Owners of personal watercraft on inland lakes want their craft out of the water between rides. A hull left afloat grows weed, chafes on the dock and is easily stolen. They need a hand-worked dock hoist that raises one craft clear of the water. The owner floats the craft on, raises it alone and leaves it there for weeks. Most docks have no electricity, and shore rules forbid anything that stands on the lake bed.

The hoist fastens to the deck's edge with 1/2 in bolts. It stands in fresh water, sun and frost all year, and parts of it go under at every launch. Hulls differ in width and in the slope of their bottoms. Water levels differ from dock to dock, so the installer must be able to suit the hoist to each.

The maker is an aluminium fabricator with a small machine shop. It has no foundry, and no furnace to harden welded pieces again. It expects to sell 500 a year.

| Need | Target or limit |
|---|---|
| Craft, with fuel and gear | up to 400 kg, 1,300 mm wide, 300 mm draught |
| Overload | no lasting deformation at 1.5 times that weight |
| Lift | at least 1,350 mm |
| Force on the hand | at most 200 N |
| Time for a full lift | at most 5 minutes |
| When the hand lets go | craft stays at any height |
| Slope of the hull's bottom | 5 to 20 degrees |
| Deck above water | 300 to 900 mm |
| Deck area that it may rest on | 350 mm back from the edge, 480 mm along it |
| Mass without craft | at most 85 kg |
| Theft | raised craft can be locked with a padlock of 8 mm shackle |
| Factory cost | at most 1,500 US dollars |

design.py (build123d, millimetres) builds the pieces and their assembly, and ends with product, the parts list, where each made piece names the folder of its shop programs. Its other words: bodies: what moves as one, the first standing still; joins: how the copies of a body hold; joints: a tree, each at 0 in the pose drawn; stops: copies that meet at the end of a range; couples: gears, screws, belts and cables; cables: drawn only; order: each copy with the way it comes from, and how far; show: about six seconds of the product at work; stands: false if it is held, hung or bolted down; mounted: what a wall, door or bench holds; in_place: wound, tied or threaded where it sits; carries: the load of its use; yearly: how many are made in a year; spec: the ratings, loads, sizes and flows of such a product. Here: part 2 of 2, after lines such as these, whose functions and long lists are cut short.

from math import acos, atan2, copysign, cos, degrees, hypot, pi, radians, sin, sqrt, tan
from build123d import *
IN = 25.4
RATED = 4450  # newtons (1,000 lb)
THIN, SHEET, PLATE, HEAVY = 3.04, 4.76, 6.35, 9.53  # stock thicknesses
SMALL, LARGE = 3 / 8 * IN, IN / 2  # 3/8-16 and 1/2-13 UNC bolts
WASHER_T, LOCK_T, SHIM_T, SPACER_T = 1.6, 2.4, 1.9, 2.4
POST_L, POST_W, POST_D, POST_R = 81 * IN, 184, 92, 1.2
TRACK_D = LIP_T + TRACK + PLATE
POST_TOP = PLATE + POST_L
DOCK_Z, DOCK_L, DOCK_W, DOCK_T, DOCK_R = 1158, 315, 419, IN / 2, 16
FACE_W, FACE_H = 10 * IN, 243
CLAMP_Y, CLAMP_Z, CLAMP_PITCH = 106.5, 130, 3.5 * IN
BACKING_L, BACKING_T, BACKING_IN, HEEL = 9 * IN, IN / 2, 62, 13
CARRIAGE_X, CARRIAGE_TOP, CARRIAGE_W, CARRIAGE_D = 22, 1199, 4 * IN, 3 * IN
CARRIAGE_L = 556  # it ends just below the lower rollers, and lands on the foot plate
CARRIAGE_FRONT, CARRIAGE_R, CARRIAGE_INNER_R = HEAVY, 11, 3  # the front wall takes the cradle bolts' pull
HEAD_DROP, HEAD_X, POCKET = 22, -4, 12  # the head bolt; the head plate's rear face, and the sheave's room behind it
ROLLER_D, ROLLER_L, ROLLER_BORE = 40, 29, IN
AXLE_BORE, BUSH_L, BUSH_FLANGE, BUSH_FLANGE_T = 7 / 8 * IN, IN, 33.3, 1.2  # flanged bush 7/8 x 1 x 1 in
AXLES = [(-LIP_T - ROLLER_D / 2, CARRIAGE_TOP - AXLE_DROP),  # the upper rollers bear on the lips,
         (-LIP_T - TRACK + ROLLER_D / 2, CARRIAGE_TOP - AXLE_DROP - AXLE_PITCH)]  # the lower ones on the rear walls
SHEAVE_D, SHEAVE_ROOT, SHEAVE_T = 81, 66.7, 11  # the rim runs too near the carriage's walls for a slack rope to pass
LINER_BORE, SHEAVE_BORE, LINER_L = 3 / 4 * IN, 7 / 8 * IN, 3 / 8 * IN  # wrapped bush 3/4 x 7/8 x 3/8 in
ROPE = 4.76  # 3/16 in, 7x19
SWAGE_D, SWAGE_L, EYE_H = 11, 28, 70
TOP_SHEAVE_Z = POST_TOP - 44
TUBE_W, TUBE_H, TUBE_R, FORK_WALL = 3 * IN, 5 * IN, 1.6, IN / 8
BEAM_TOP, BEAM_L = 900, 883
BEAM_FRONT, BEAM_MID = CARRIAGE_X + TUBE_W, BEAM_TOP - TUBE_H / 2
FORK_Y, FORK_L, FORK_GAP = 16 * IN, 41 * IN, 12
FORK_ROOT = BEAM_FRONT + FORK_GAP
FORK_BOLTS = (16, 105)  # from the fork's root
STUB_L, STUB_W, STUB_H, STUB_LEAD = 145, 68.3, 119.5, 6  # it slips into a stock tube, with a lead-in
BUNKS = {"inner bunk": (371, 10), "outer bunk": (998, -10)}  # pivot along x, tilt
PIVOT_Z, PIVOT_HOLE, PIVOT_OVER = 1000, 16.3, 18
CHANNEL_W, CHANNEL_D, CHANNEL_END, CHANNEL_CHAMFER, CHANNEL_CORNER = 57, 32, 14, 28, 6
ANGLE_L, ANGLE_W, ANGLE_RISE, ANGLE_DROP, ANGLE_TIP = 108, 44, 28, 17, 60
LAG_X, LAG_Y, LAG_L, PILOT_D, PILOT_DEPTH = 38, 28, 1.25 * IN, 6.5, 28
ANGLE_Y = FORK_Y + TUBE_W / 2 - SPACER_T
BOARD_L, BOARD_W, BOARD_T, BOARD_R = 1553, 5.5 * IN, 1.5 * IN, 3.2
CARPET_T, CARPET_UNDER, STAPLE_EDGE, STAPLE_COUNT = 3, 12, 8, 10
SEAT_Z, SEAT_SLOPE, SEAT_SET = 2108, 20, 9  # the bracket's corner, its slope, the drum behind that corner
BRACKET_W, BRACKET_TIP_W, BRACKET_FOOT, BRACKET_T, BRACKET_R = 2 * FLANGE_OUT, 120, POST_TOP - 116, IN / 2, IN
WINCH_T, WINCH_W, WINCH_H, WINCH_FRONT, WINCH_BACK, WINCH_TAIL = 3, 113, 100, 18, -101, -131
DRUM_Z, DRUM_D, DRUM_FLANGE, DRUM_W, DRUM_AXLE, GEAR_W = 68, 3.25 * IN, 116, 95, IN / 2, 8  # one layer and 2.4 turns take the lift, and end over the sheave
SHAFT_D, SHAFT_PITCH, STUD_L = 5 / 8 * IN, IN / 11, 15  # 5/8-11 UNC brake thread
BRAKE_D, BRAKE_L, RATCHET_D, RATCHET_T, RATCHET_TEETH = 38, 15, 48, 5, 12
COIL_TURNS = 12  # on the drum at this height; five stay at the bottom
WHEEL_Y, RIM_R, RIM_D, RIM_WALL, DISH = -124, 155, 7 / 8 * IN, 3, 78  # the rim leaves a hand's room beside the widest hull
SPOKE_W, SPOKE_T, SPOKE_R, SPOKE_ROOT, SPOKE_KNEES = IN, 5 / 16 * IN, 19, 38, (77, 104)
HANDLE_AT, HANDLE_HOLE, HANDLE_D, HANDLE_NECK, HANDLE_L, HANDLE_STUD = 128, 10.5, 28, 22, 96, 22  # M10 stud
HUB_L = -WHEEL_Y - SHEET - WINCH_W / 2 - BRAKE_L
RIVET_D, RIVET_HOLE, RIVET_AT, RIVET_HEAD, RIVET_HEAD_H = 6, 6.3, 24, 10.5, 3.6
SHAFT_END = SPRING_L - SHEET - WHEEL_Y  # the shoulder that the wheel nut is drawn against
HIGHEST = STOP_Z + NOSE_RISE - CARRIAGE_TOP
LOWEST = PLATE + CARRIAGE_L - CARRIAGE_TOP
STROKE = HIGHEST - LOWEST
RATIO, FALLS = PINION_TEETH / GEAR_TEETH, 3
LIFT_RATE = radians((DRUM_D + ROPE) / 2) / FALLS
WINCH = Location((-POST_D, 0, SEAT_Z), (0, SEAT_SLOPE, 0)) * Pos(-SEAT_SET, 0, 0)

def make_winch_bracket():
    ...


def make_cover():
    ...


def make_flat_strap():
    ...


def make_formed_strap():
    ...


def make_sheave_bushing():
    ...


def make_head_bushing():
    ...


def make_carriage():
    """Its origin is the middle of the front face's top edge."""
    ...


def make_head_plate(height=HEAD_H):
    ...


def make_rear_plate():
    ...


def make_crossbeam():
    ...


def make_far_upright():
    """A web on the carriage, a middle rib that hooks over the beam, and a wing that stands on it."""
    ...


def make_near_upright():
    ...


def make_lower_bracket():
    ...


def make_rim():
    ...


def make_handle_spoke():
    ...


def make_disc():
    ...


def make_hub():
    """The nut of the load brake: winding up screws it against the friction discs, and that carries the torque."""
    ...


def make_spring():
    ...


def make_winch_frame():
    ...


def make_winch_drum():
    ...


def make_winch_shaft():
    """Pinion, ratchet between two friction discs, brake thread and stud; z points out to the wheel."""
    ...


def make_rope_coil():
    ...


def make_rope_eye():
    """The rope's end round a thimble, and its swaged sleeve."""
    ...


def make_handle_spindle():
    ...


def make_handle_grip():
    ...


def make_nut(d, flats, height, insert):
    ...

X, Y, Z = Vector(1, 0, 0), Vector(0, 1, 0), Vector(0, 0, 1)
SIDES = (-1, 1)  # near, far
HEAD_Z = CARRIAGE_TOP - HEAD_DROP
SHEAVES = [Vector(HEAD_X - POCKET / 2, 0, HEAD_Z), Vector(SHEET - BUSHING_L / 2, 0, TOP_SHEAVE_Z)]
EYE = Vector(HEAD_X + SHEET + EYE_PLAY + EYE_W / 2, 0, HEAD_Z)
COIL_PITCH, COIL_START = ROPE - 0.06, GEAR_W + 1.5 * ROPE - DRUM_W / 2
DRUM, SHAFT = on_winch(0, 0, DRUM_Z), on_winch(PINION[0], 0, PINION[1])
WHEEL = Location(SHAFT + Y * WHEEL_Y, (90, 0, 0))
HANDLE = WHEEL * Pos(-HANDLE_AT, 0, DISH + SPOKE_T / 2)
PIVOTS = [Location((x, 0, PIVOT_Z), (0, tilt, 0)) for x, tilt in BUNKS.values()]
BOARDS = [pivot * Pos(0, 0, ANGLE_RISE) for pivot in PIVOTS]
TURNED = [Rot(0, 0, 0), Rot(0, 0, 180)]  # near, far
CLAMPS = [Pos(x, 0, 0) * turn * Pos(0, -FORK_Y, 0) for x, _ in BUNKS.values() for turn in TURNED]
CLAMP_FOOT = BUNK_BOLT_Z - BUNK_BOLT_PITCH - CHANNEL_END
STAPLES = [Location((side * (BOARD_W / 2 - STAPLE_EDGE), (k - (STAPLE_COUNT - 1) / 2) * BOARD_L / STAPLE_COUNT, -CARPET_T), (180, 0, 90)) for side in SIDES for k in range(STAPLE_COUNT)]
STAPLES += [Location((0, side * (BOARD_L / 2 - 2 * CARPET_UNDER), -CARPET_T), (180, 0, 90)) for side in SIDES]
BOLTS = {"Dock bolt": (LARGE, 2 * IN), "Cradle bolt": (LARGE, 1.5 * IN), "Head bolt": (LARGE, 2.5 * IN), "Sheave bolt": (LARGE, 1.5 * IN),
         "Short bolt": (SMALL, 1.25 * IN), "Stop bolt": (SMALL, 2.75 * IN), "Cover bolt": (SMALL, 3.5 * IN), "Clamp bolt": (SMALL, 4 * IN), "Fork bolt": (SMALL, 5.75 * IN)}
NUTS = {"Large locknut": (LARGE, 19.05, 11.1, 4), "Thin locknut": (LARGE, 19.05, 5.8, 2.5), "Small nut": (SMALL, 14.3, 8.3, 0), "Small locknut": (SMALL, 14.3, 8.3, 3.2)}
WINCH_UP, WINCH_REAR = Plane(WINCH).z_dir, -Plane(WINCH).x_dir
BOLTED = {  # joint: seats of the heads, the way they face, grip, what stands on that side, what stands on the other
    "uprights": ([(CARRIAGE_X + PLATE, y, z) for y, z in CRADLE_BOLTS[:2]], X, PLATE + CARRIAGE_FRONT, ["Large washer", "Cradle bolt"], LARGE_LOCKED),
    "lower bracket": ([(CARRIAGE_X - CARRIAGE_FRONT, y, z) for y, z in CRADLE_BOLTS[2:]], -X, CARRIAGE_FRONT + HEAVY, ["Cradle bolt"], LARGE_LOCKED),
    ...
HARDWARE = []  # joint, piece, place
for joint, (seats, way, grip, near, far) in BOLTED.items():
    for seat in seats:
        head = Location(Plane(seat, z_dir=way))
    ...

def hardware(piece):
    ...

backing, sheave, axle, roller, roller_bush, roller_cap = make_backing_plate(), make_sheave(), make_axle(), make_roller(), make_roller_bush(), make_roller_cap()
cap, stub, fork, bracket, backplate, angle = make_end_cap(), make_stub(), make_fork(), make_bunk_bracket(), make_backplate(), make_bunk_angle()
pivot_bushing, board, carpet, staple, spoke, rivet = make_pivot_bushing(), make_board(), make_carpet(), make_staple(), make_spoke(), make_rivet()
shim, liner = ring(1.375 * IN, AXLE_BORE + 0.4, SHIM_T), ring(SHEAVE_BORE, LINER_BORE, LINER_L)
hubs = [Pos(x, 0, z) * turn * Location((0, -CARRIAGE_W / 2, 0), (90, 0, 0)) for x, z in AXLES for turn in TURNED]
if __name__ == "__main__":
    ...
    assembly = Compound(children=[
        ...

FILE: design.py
        *[Location((SHEET - POST_D, side * CLAMP_Y, DOCK_Z + CLAMP_Z), (90 - 90 * side, 0, 0)) * backing for side in SIDES],  # Backing plate
        Pos(-POST_D, 0, SEAT_Z) * make_winch_bracket(),  # Winch bracket-1
        WINCH * make_winch_frame(),  # Winch frame-1
        Location(DRUM, (0, SEAT_SLOPE, 0)) * make_winch_drum(),  # Winch drum-1

        Location(SHAFT, (90, 0, -SEAT_SLOPE)) * make_winch_shaft(),  # Winch shaft-1
        Location(DRUM + Y * COIL_START, (-90, 0, 0)) * make_rope_coil(),  # Rope coil-1
        Pos(EYE) * make_rope_eye(),  # Rope eye-1
        Pos(0, 0, 0) * make_cover(),  # Cover-1
        Pos(0, 0, POST_TOP) * make_formed_strap(),  # Formed strap-1
        Pos(SHEET, 0, POST_TOP) * make_flat_strap(),  # Flat strap-1
        *[Location(at, (0, 90, 0)) * sheave for at in SHEAVES],  # Sheave
        *[Location(at - X * LINER_L / 2, (0, 90, 0)) * liner for at in SHEAVES],  # Sheave liner
        Location((SHEET, 0, TOP_SHEAVE_Z), (0, -90, 0)) * make_sheave_bushing(),  # Sheave bushing-1
        Location((CARRIAGE_X - CARRIAGE_FRONT, 0, HEAD_Z), (0, -90, 0)) * make_head_bushing(),  # Head bushing-1
        Pos(CARRIAGE_X, 0, CARRIAGE_TOP) * make_carriage(),  # Carriage-1
        Pos(HEAD_X, 0, HEAD_Z) * make_head_plate(),  # Head plate-1
        Pos(HEAD_X - POCKET - SHEET, 0, HEAD_Z) * make_rear_plate(),  # Rear plate-1
        *[Location((x, 0, z), (90, 0, 0)) * axle for x, z in AXLES],  # Axle
        *[place * shim for place in hubs],  # Shim
        *[place * Pos(0, 0, SHIM_T) * roller_bush for place in hubs],  # Roller bush
        *[place * Pos(0, 0, SHIM_T + BUSH_FLANGE_T) * roller for place in hubs],  # Roller
        *[place * Pos(0, 0, SHIM_T + BUSH_FLANGE_T + ROLLER_L) * roller_cap for place in hubs],  # Roller cap
        Pos(CARRIAGE_X + TUBE_W / 2, 0, BEAM_MID) * make_crossbeam(),  # Crossbeam-1
        *[Pos(CARRIAGE_X + TUBE_W / 2, 0, BEAM_MID) * turn * Pos(0, -BEAM_L / 2, 0) * cap for turn in TURNED],  # End cap
        Pos(CARRIAGE_X, 0, BEAM_TOP) * make_near_upright(),  # Near upright-1
        Pos(CARRIAGE_X, 0, BEAM_TOP) * make_far_upright(),  # Far upright-1
        Location((CARRIAGE_X, 0, BEAM_TOP - TUBE_H), (180, 0, 90)) * make_lower_bracket(),  # Lower bracket-1
        *[Pos(BEAM_FRONT, side * FORK_Y, BEAM_TOP - FORK_WALL - STUB_H / 2) * stub for side in SIDES],  # Stub
        *[Pos(FORK_ROOT, side * FORK_Y, BEAM_MID) * fork for side in SIDES],  # Fork
        *[place * Pos(0, -TUBE_W / 2, CLAMP_FOOT) * bracket for place in CLAMPS],  # Bunk bracket
        *[place * Location((0, TUBE_W / 2, CLAMP_FOOT), (0, 0, 180)) * backplate for place in CLAMPS],  # Backplate
        *[place * Location((0, -TUBE_W / 2 - SHEET, PIVOT_Z), (-90, 0, 0)) * pivot_bushing for place in CLAMPS],  # Pivot bushing
        *[pivot * turn * Pos(0, -ANGLE_Y, 0) * angle for pivot in PIVOTS for turn in TURNED],  # Bunk angle
        *[place * board for place in BOARDS],  # Board
        *[place * carpet for place in BOARDS],  # Carpet
        *[place * at * staple for place in BOARDS for at in STAPLES],  # Staple
        WHEEL * Pos(0, 0, DISH) * make_rim(),  # Rim-1
        *[WHEEL * Rot(0, 0, 60 * side) * spoke for side in SIDES],  # Spoke
        WHEEL * Rot(0, 0, 180) * make_handle_spoke(),  # Handle spoke-1
        WHEEL * make_disc(),  # Disc-1
        WHEEL * Pos(0, 0, -SHEET) * make_hub(),  # Hub-1
        *[WHEEL * place * rivet for place in PolarLocations(RIVET_AT, 3)],  # Rivet
        WHEEL * Pos(0, 0, -SHEET) * make_spring(),  # Spring-1
        HANDLE * make_handle_spindle(),  # Handle spindle-1
        HANDLE * make_handle_grip(),  # Handle grip-1
        HANDLE * Location((0, 0, -SPOKE_T), (180, 0, 0)) * make_nut(10, 16, 8.4, 3),  # Handle nut-1
        *hardware("Dock bolt"),  # Dock bolt
        *hardware("Cradle bolt"),  # Cradle bolt
        *hardware("Head bolt"),  # Head bolt
        *hardware("Sheave bolt"),  # Sheave bolt
        *hardware("Short bolt"),  # Short bolt
        *hardware("Stop bolt"),  # Stop bolt
        *hardware("Cover bolt"),  # Cover bolt
        *hardware("Clamp bolt"),  # Clamp bolt
        *hardware("Fork bolt"),  # Fork bolt
        *hardware("Lag screw"),  # Lag screw
        *hardware("Large locknut"),  # Large locknut
        *hardware("Thin locknut"),  # Thin locknut
        *hardware("Small nut"),  # Small nut
        *hardware("Small locknut"),  # Small locknut
        *hardware("Large washer"),  # Large washer
        *hardware("Small washer"),  # Small washer
        *hardware("Lock washer"),  # Lock washer
        *hardware("Pivot washer"),  # Pivot washer
    ])


def copies(piece, count):
    return [f"{piece}-{k + 1}" for k in range(count)]


def fasteners(*joints, piece=None, x=None):
    """The names of the hardware in these joints; piece and x narrow it down."""
    names = [name for _, name, _ in HARDWARE]
    return [f"{name}-{names[:k + 1].count(name)}" for k, (joint, name, place) in enumerate(HARDWARE)
            if joint in joints and piece in (None, name) and x in (None, round(place.position.X))]


def put(names, way, travel):
    return {"put": names, "from": way, "travel": travel}

def bolt_up(joint, near_path=None, far_path=None):
    """The steps that make up a joint. In a tight place a path says how far the hardware backs off, and how it then leaves (mirrored for a seat on the -y side)."""
    seats, way, _, near, far = BOLTED[joint]
    steps = []
    for stack, out, path in ((near, way, near_path), (far, -way, far_path)):
        for piece in stack:
            names = fasteners(joint, piece=piece)
            names = names[stack is far::2] if piece in near and piece in far else names
            if path:
                back = path[0] - WASHER_T * (piece in NUTS)
                steps += [{"put": [name], "path": [out * back, *[[x, copysign(y, Vector(seat).Y), z] for x, y, z in path[1:]]]} for name, seat in zip(names, seats)]
            else:
                steps.append(put(names, out, BOLTS[piece][1] + 2 if piece in BOLTS else 32))
    return steps


def made(material, finish, *names, **more):
    return {name: {"folder": name.lower().replace(" ", "_"), "material": material, "finish": finish, **more} for name in names}


def thread(male, d, start, end, pitch=None):
    return {"male": male, "d": d, "pitch": pitch or IN / (16 if d == SMALL else 13), "from": [0, 0, start], "to": [0, 0, end]}


def stainless(name, *threads):
    return {"bought": name + ", 18-8 stainless", "material": "stainless steel 304", "finish": "stainless steel", **({"threads": threads} if threads else {})}


def hinge(name, on, at, axis, **more):
    return {"name": name, "type": "hinge", "on": on, "moves": name, "at": at, "axis": axis, **more}


def slide(name, on, at, axis, ends, **more):
    return {**hinge(name, on, at, axis, **more), "type": "slide", "range": ends}


SIDEWAYS = Y * 150
UNC = {SMALL: "3/8-16 UNC", LARGE: "1/2-13 UNC"}
WINCH_UNIT = {"bought": "hand winch 350 kg, load brake, 5.5:1, without crank", "material": "mild steel S235", "finish": "zinc steel"}
HANDLE_UNIT = {"bought": "revolving handle 28 x 96, M10"}
ROPE_UNIT = {"material": "stainless steel 316", "finish": "stainless steel"}
COMPOSITE = {"material": "stainless steel strip with PTFE lining", "finish": "stainless steel"}
ROLLERS = {f"roller {k + 1}": (x, side * (CARRIAGE_W / 2 + SHIM_T + ROLLER_L / 2), z) for k, (x, z, side) in enumerate((x, z, side) for x, z in AXLES for side in SIDES)}
ROPE_R = (SHEAVE_ROOT + ROPE) / 2
TILT = degrees(atan2(CHANNEL_W / 2, PIVOT_OVER) - acos(ANGLE_RISE / hypot(CHANNEL_W / 2, PIVOT_OVER)))  # from level, until a board lies on its brackets
WHEEL_RATE = LIFT_RATE * RATIO

POST_SET = [DOCK_Z + FACE_H - BRACKET_FOOT, DOCK_Z + CLAMP_Z - BACKING_L / 2 - PLATE]  # how far the post slides in its slack clamp
(INNER_X, VEE), (OUTER_X, _) = BUNKS.values()
BUNK_REACH = Vector(BOARD_W / 2 - BOARD_R, 0, ANGLE_RISE + BOARD_T - BOARD_R).rotate(Axis.Y, VEE).X + BOARD_R + CARPET_T
BUNK_GAP = OUTER_X - INNER_X - 2 * BUNK_REACH
CLAMP_SETS = {"inner clamps": [FORK_ROOT + FORK_BOLTS[1] + SMALL * (sqrt(3) + 1) / 2 - INNER_X, BUNK_GAP],  # from a fork bolt's head to the other bunk
              "outer clamps": [-BUNK_GAP, FORK_ROOT + FORK_L + CHANNEL_W / 2 - OUTER_X]}  # from the other bunk off the forks' tips
CRADLE = ["Crossbeam-1", "Near upright-1", "Far upright-1", "Lower bracket-1", *copies("End cap", 2), *copies("Stub", 2)]
STAPLED = [copies("Staple", 2 * len(STAPLES))[k * len(STAPLES):(k + 1) * len(STAPLES)] for k in range(2)]

product = {
    "name": "Personal watercraft tower lift",
    "yearly": 500,
    "stands": False,
    "mounted": ["Dock base-1"],
    "pieces": {
        **made("aluminium 6061-T6", "aluminium", "Post", "Foot plate", "Stop", "Sleeve", "Dock base", "Dock face", "Backing plate", "Flat strap", "Carriage", "Head plate", "Rear plate",
               "Roller", "Crossbeam", "Stub", "Fork"),
        **made("aluminium 5052-H32", "aluminium", "Dock brace", "Winch bracket", "Cover", "Formed strap", "End cap", "Near upright", "Far upright", "Lower bracket",
               "Bunk bracket", "Backplate", "Bunk angle", "Disc"),
        **made("aluminium 6061-T4", "aluminium", "Rim", "Spoke", "Handle spoke"),
        **made("stainless steel 304", "stainless steel", "Sheave", "Sheave bushing", "Head bushing", "Axle", "Pivot bushing", "Spring"),
        **made("stainless steel 304", "stainless steel", "Hub", threads=[thread(False, SHAFT_D, 0, -HUB_L, SHAFT_PITCH)]),
        **made("HDPE", "black plastic", "Roller cap"),
        **made("pine", "pine", "Board"),  # pressure treated with a preservative that spares aluminium
        **made("felt", "light grey felt", "Carpet"),  # polypropylene marine carpet
        "Winch frame": WINCH_UNIT,
        "Winch drum": WINCH_UNIT,
        "Winch shaft": {**WINCH_UNIT, "threads": [thread(True, SHAFT_D, SHAFT_END, WINCH_W / 2 + BRAKE_L, SHAFT_PITCH), thread(True, SMALL, SHAFT_END, SHAFT_END + STUD_L)]},
        "Rope coil": {"bought": "wire rope 3/16 in, 7x19, 6.5 m", **ROPE_UNIT},
        "Rope eye": {"bought": "thimble, opened to 13/16 in inside, and swaged sleeve for 3/16 in wire rope", **ROPE_UNIT},
        "Roller bush": {"bought": "flanged composite bush 7/8 x 1 x 1 in, PTFE on stainless", **COMPOSITE},
        "Sheave liner": {"bought": "wrapped composite bush 3/4 x 7/8 x 3/8 in, PTFE on stainless", **COMPOSITE},
        "Handle spindle": {**HANDLE_UNIT, "material": "stainless steel 304", "finish": "stainless steel", "threads": [thread(True, 10, 0, -HANDLE_STUD, 1.5)]},
        "Handle grip": {**HANDLE_UNIT, "material": "PA6", "finish": "light grey plastic"},
        "Handle nut": {"bought": "ISO7040 M10", "finish": "stainless steel"},
        "Rivet": {"bought": "RIVET 6x9", "finish": "stainless steel"},
        "Staple": stainless("staple 140/12, crown 10.6 x leg 12, flat wire"),
        "Shim": stainless("machine washer 7/8 in x 14 gauge"),
        "Lag screw": stainless("hex head wood screw 3/8 x 1.25 in", thread(True, SMALL, 0, -LAG_L, -IN / 7)),
        "Large washer": stainless("flat washer 1/2 x 1 x 1/16 in"),
        "Small washer": stainless("flat washer 3/8 in"),
        "Pivot washer": stainless("flat washer 5/8 in SAE"),
        "Lock washer": stainless("spring lock washer 3/8 in"),
        **{name: stainless(f"hex bolt {UNC[d]} x {length / IN:g} in", thread(True, d, min(0, 2 * d + IN / 4 - length), -length)) for name, (d, length) in BOLTS.items()},
        **{name: stainless(f"{'nylon-insert' if insert else 'hex'} nut {UNC[d]}", thread(False, d, 0, height + insert)) for name, (d, _, height, insert) in NUTS.items()},
    },
    "bodies": {
        "dock": ["Dock base-1"],
        "frame": ["Post-1", "Foot plate-1", "Stop-1", "Sleeve-1", "Winch bracket-1", "Winch frame-1", "Cover-1", "Formed strap-1", "Flat strap-1", "Sheave bushing-1",
                  *fasteners("stop", "bracket", "winch front", "winch rear", "sheave", "cover")],
        "wheel": ["Winch shaft-1", "Hub-1", "Disc-1", "Rim-1", "Handle spoke-1", "Spring-1", "Handle spindle-1", "Handle nut-1", *copies("Spoke", 2), *copies("Rivet", 3), *fasteners("wheel")],
        "grip": ["Handle grip-1"],
        "drum": ["Winch drum-1", "Rope coil-1"],
        "lift": ["Carriage-1", "Head plate-1", "Rear plate-1", "Head bushing-1", *CRADLE, *copies("Axle", 2), *copies("Fork", 2), *copies("Shim", 4),
                 *fasteners("uprights", "lower bracket", "head", "forks")],
        "eye": ["Rope eye-1"],
        **{clamps: [*[name for piece in ("Bunk bracket", "Backplate", "Pivot bushing") for name in copies(piece, 4)[2 * k:2 * k + 2]],
                    *fasteners(*[f"{joint} {side}" for joint in ("clamps", "pivots", "spacers") for side in SIDES], x=x)]
           for k, (clamps, x) in enumerate(zip(CLAMP_SETS, (INNER_X, OUTER_X)))},
        "lower sheave": ["Sheave-1", "Sheave liner-1"],
        "top sheave": ["Sheave-2", "Sheave liner-2"],
        **{name: [f"Roller-{k}", f"Roller bush-{k}", f"Roller cap-{k}"] for k, name in enumerate(ROLLERS, 1)},
        **{bunk: [f"Board-{k + 1}", f"Carpet-{k + 1}", *copies("Bunk angle", 4)[2 * k:2 * k + 2], *STAPLED[k], *fasteners(bunk)] for k, bunk in enumerate(BUNKS)},
    },
    "joins": [  # MIG fillets, and bevel welds above and below the stubs; TIG on the wheel, where the rim's own butt is welded too
        ["Foot plate-1", "Post-1", "weld"],
        ["Dock face-1", "Dock base-1", "weld"], ["Dock brace-1", "Dock base-1", "weld"], ["Dock brace-1", "Dock face-1", "weld"],
        ["Head plate-1", "Carriage-1", "weld"], ["Rear plate-1", "Carriage-1", "weld"],
        *[[name, "Carriage-1", "press"] for name in copies("Axle", 2)],
        *[[f"Sheave liner-{k}", f"Sheave-{k}", "press"] for k in (1, 2)],
        *[[f"{piece}-{k}", f"Roller-{k}", "press"] for piece in ("Roller bush", "Roller cap") for k in (1, 2, 3, 4)],
        *[[name, "Crossbeam-1", "weld"] for name in CRADLE[1:]],
        *[[spoke, other, "weld"] for spoke in ("Handle spoke-1", *copies("Spoke", 2)) for other in ("Disc-1", "Rim-1")],
        ["Rope coil-1", "Winch drum-1", "linked"],  # its end lies under the drum's clamp
    ],
    "joints": [
        slide("frame", "dock", [-POST_D, 0, DOCK_Z + CLAMP_Z], Z, POST_SET, holds_by=["Backing plate-1", "Post-1"]),  # set once, to suit the water
        hinge("wheel", "frame", SHAFT, Y, range=[LOWEST / WHEEL_RATE, HIGHEST / WHEEL_RATE], holds_by=["Winch frame-1", "Winch shaft-1"]),  # clockwise raises
        hinge("grip", "wheel", HANDLE.position, Y),
        hinge("drum", "frame", DRUM, -Y),
        slide("lift", "frame", [-TRACK_D / 2, 0, BEAM_TOP], Z, [LOWEST, HIGHEST]),
        hinge("eye", "lift", EYE, Z, slack=True, type="ball"),  # it leans toward the top sheave's rim as the cradle rises
        hinge("lower sheave", "lift", SHEAVES[0], X),
        hinge("top sheave", "frame", SHEAVES[1], X),
        *[hinge(name, "lift", at, Y) for name, at in ROLLERS.items()],
        slide("inner clamps", "lift", [INNER_X, 0, BEAM_MID], X, CLAMP_SETS["inner clamps"], holds_by=["Bunk bracket-1", "Fork-1"]),
        slide("outer clamps", "lift", [OUTER_X, 0, BEAM_MID], X, CLAMP_SETS["outer clamps"], holds_by=["Bunk bracket-3", "Fork-1"], comes_out=True),
        *[hinge(bunk, bunk.replace("bunk", "clamps"), [x, 0, PIVOT_Z], Y, range=[-TILT - tilt, TILT - tilt], holds_by=[fasteners("spacers -1")[k], f"Bunk angle-{2 * k + 1}"])
          for k, (bunk, (x, tilt)) in enumerate(BUNKS.items())],
    ],
    "stops": [
        {"joint": "frame", "at": POST_SET[0], "between": ["Winch bracket-1", "Dock face-1"]},
        {"joint": "frame", "at": POST_SET[1], "between": ["Foot plate-1", "Backing plate-1"]},
        {"joint": "inner clamps", "at": CLAMP_SETS["inner clamps"][0], "between": ["Clamp bolt-1", "Fork bolt-2"]},
        {"joint": "inner clamps", "at": BUNK_GAP, "between": copies("Carpet", 2)},
        {"joint": "outer clamps", "at": -BUNK_GAP, "between": copies("Carpet", 2)},
        {"joint": "lift", "at": LOWEST, "between": ["Carriage-1", "Foot plate-1"]},
        {"joint": "lift", "at": HIGHEST, "between": ["Carriage-1", "Stop-1"]},
        *[{"joint": bunk, "at": side * TILT - tilt, "between": [f"Board-{k + 1}", f"Bunk bracket-{2 * k + 1}"]} for k, (bunk, (_, tilt)) in enumerate(BUNKS.items()) for side in SIDES],
    ],
    "couples": [
        {"follows": "drum", "drive": "wheel", "ratio": RATIO, "between": ["Winch drum-1", "Winch shaft-1"]},
        {"follows": "lift", "drive": "drum", "ratio": LIFT_RATE, "cable": True},  # three falls; the last turns, on the second layer, lift a tenth faster
    ],
    "cables": [{"d": ROPE, "finish": "stainless steel", "through": [  # drum, under the carriage sheave, over the top sheave, back to the eye
        ["drum", DRUM + Y * (COIL_START + COIL_TURNS * COIL_PITCH), Y],
        ["frame", DRUM + ((DRUM_D + ROPE) / 2, COIL_START + COIL_TURNS * COIL_PITCH, 0), -Z],
        *[["lift", SHEAVES[0] + at * ROPE_R, way] for at, way in ((Y, -Z), (-Z, -Y), (-Y, Z))],
        *[["frame", SHEAVES[1] + at * ROPE_R, way] for at, way in ((-Y, Z), (Z, Y), (Y, -Z))],
        ["eye", EYE + Z * EYE_H, -Z]]}],
    "order": [
        {"put": ["Post-1"]}, put(["Foot plate-1"], -Z, 20),
        {"group": "carriage", "steps": [
            {"put": ["Carriage-1"]}, put(["Head plate-1"], Z, 80), put(["Rear plate-1"], Z, 50), put(copies("Axle", 2), -Y, 140),
            {"group": "cradle", "steps": [
                {"put": ["Crossbeam-1"]}, put(["Near upright-1"], Z, 40), put(["Far upright-1"], Z, 40), put(["Lower bracket-1"], -Z, 20),
                put(copies("Stub", 2), X, 20), put(["End cap-1"], -Y, 20), put(["End cap-2"], Y, 20)]},
            put(["@cradle"], X, 40), *bolt_up("uprights", far_path=(80,)), *bolt_up("lower bracket", far_path=(22, Z * -60)),
            {"group": "lower sheave", "steps": [{"put": ["Sheave-1"]}, put(["Sheave liner-1"], X, 20)]},
            put(["@lower sheave"], Z, 70), put(["Rope eye-1"], Z, 40), put(["Head bushing-1"], -X, 40), *bolt_up("head"),
            *[step for k, (name, side) in enumerate(zip(ROLLERS, 2 * SIDES), 1) for step in (
                {"group": name, "steps": [{"put": [f"Roller-{k}"]}, put([f"Roller bush-{k}"], Y * -side, 30), put([f"Roller cap-{k}"], Y * side, 10)]},
                put([f"Shim-{k}"], Y * side, 40), put([f"@{name}"], Y * side, 40))]]},
        put(["@carriage"], Z, POST_TOP - CARRIAGE_TOP + CARRIAGE_L + 20),
        put(["Stop-1"], Z, 170), *bolt_up("stop", far_path=(15, SIDEWAYS)),
        put(["Winch bracket-1"], -X, 20), *bolt_up("bracket", far_path=(13, SIDEWAYS)),
        put(["Winch frame-1", "Winch drum-1", "Winch shaft-1"], WINCH_UP, 20), *bolt_up("winch front", near_path=(33, WINCH_REAR * 100)),
        {"put": ["Rope coil-1"], "in_place": "wound"},  # the rope is laid round each sheave before that is bolted in
        {"group": "top sheave", "steps": [
            {"put": ["Sheave-2"]}, put(["Sheave liner-2"], X, 20), put(["Sheave bushing-1"], X, 20), put(["Formed strap-1"], -X, 20), put(["Flat strap-1"], X, 20), *bolt_up("sheave")]},
        put(["@top sheave"], X, 50),
        put(["Cover-1"], Y, 200), put(["Sleeve-1"], Z, 30), *bolt_up("cover", far_path=(19, SIDEWAYS)), *bolt_up("winch rear", near_path=(32, SIDEWAYS)),
        {"group": "handwheel", "steps": [
            {"put": ["Disc-1"]}, put(["Handle spoke-1"], Y, 100), put(copies("Spoke", 2), Y, 100), put(["Rim-1"], -Y, 30),
            put(["Hub-1"], Y, 20), put(copies("Rivet", 3), -Y, 20), put(["Handle spindle-1", "Handle grip-1"], -Y, 25), put(["Handle nut-1"], Y, 15)]},
        put(["@handwheel"], -Y, 80), put(["Spring-1"], -Y, 32), *bolt_up("wheel"),
        put(copies("Fork", 2), X, STUB_L), *bolt_up("forks"),
        *[step for k, side in enumerate(SIDES) for step in (
            put(copies("Bunk bracket", 4)[k::2], Y * side, 20), put(copies("Backplate", 4)[k::2], Y * -side, 20), *bolt_up(f"clamps {side}"))],
        *[step for k, (bunk, board) in enumerate(zip(BUNKS, BOARDS)) for step in (
            {"group": bunk, "steps": [
                {"put": [f"Board-{k + 1}"]}, {"put": [f"Carpet-{k + 1}"], "in_place": "wound"}, put(STAPLED[k], -Plane(board).z_dir, 15),
                put(copies("Bunk angle", 4)[2 * k:2 * k + 2], -Plane(board).z_dir, 20), *bolt_up(bunk)]},
            put([f"@{bunk}"], Z, 50))],
        *[step for k, side in enumerate(SIDES) for step in (
            put(fasteners(f"spacers {side}"), -Z, 45), put(copies("Pivot bushing", 4)[k::2], Y * side, 15), *bolt_up(f"pivots {side}"))],
        {"group": "dock plate", "steps": [{"put": ["Dock base-1"]}, put(["Dock face-1"], Z, 20), put(["Dock brace-1"], Z, 250)]},
        put(["@dock plate"], -X, 20), *[put([f"Backing plate-{k + 1}"], Y * side, 40) for k, side in enumerate(SIDES)], *bolt_up("dock", (52, SIDEWAYS), (22, SIDEWAYS)),
    ],
    "show": [{"move": {"wheel": 0.95 * LOWEST / WHEEL_RATE}, "seconds": 2}, {"move": {"wheel": 0.98 * HIGHEST / WHEEL_RATE}, "seconds": 3.5}, {"move": {"wheel": 0}, "seconds": 1.5}],
    "carries": [  # the hull lies evenly along both bunks: each takes half at its middle, and the four brackets take the whole
        *[{"on": [f"Carpet-{k + 1}"], "newtons": RATED / 2, "at": (board * Pos(0, 0, BOARD_T + CARPET_T)).position} for k, board in enumerate(BOARDS)],
        {"on": copies("Bunk bracket", 4), "newtons": RATED}],
    "spec": {"work": [{"drive": "wheel", "by": "arm", "out": "lift", "travel": STROKE, "newtons": RATED}], "loads": [{"joint": "wheel", "newtons": 250}]},
}
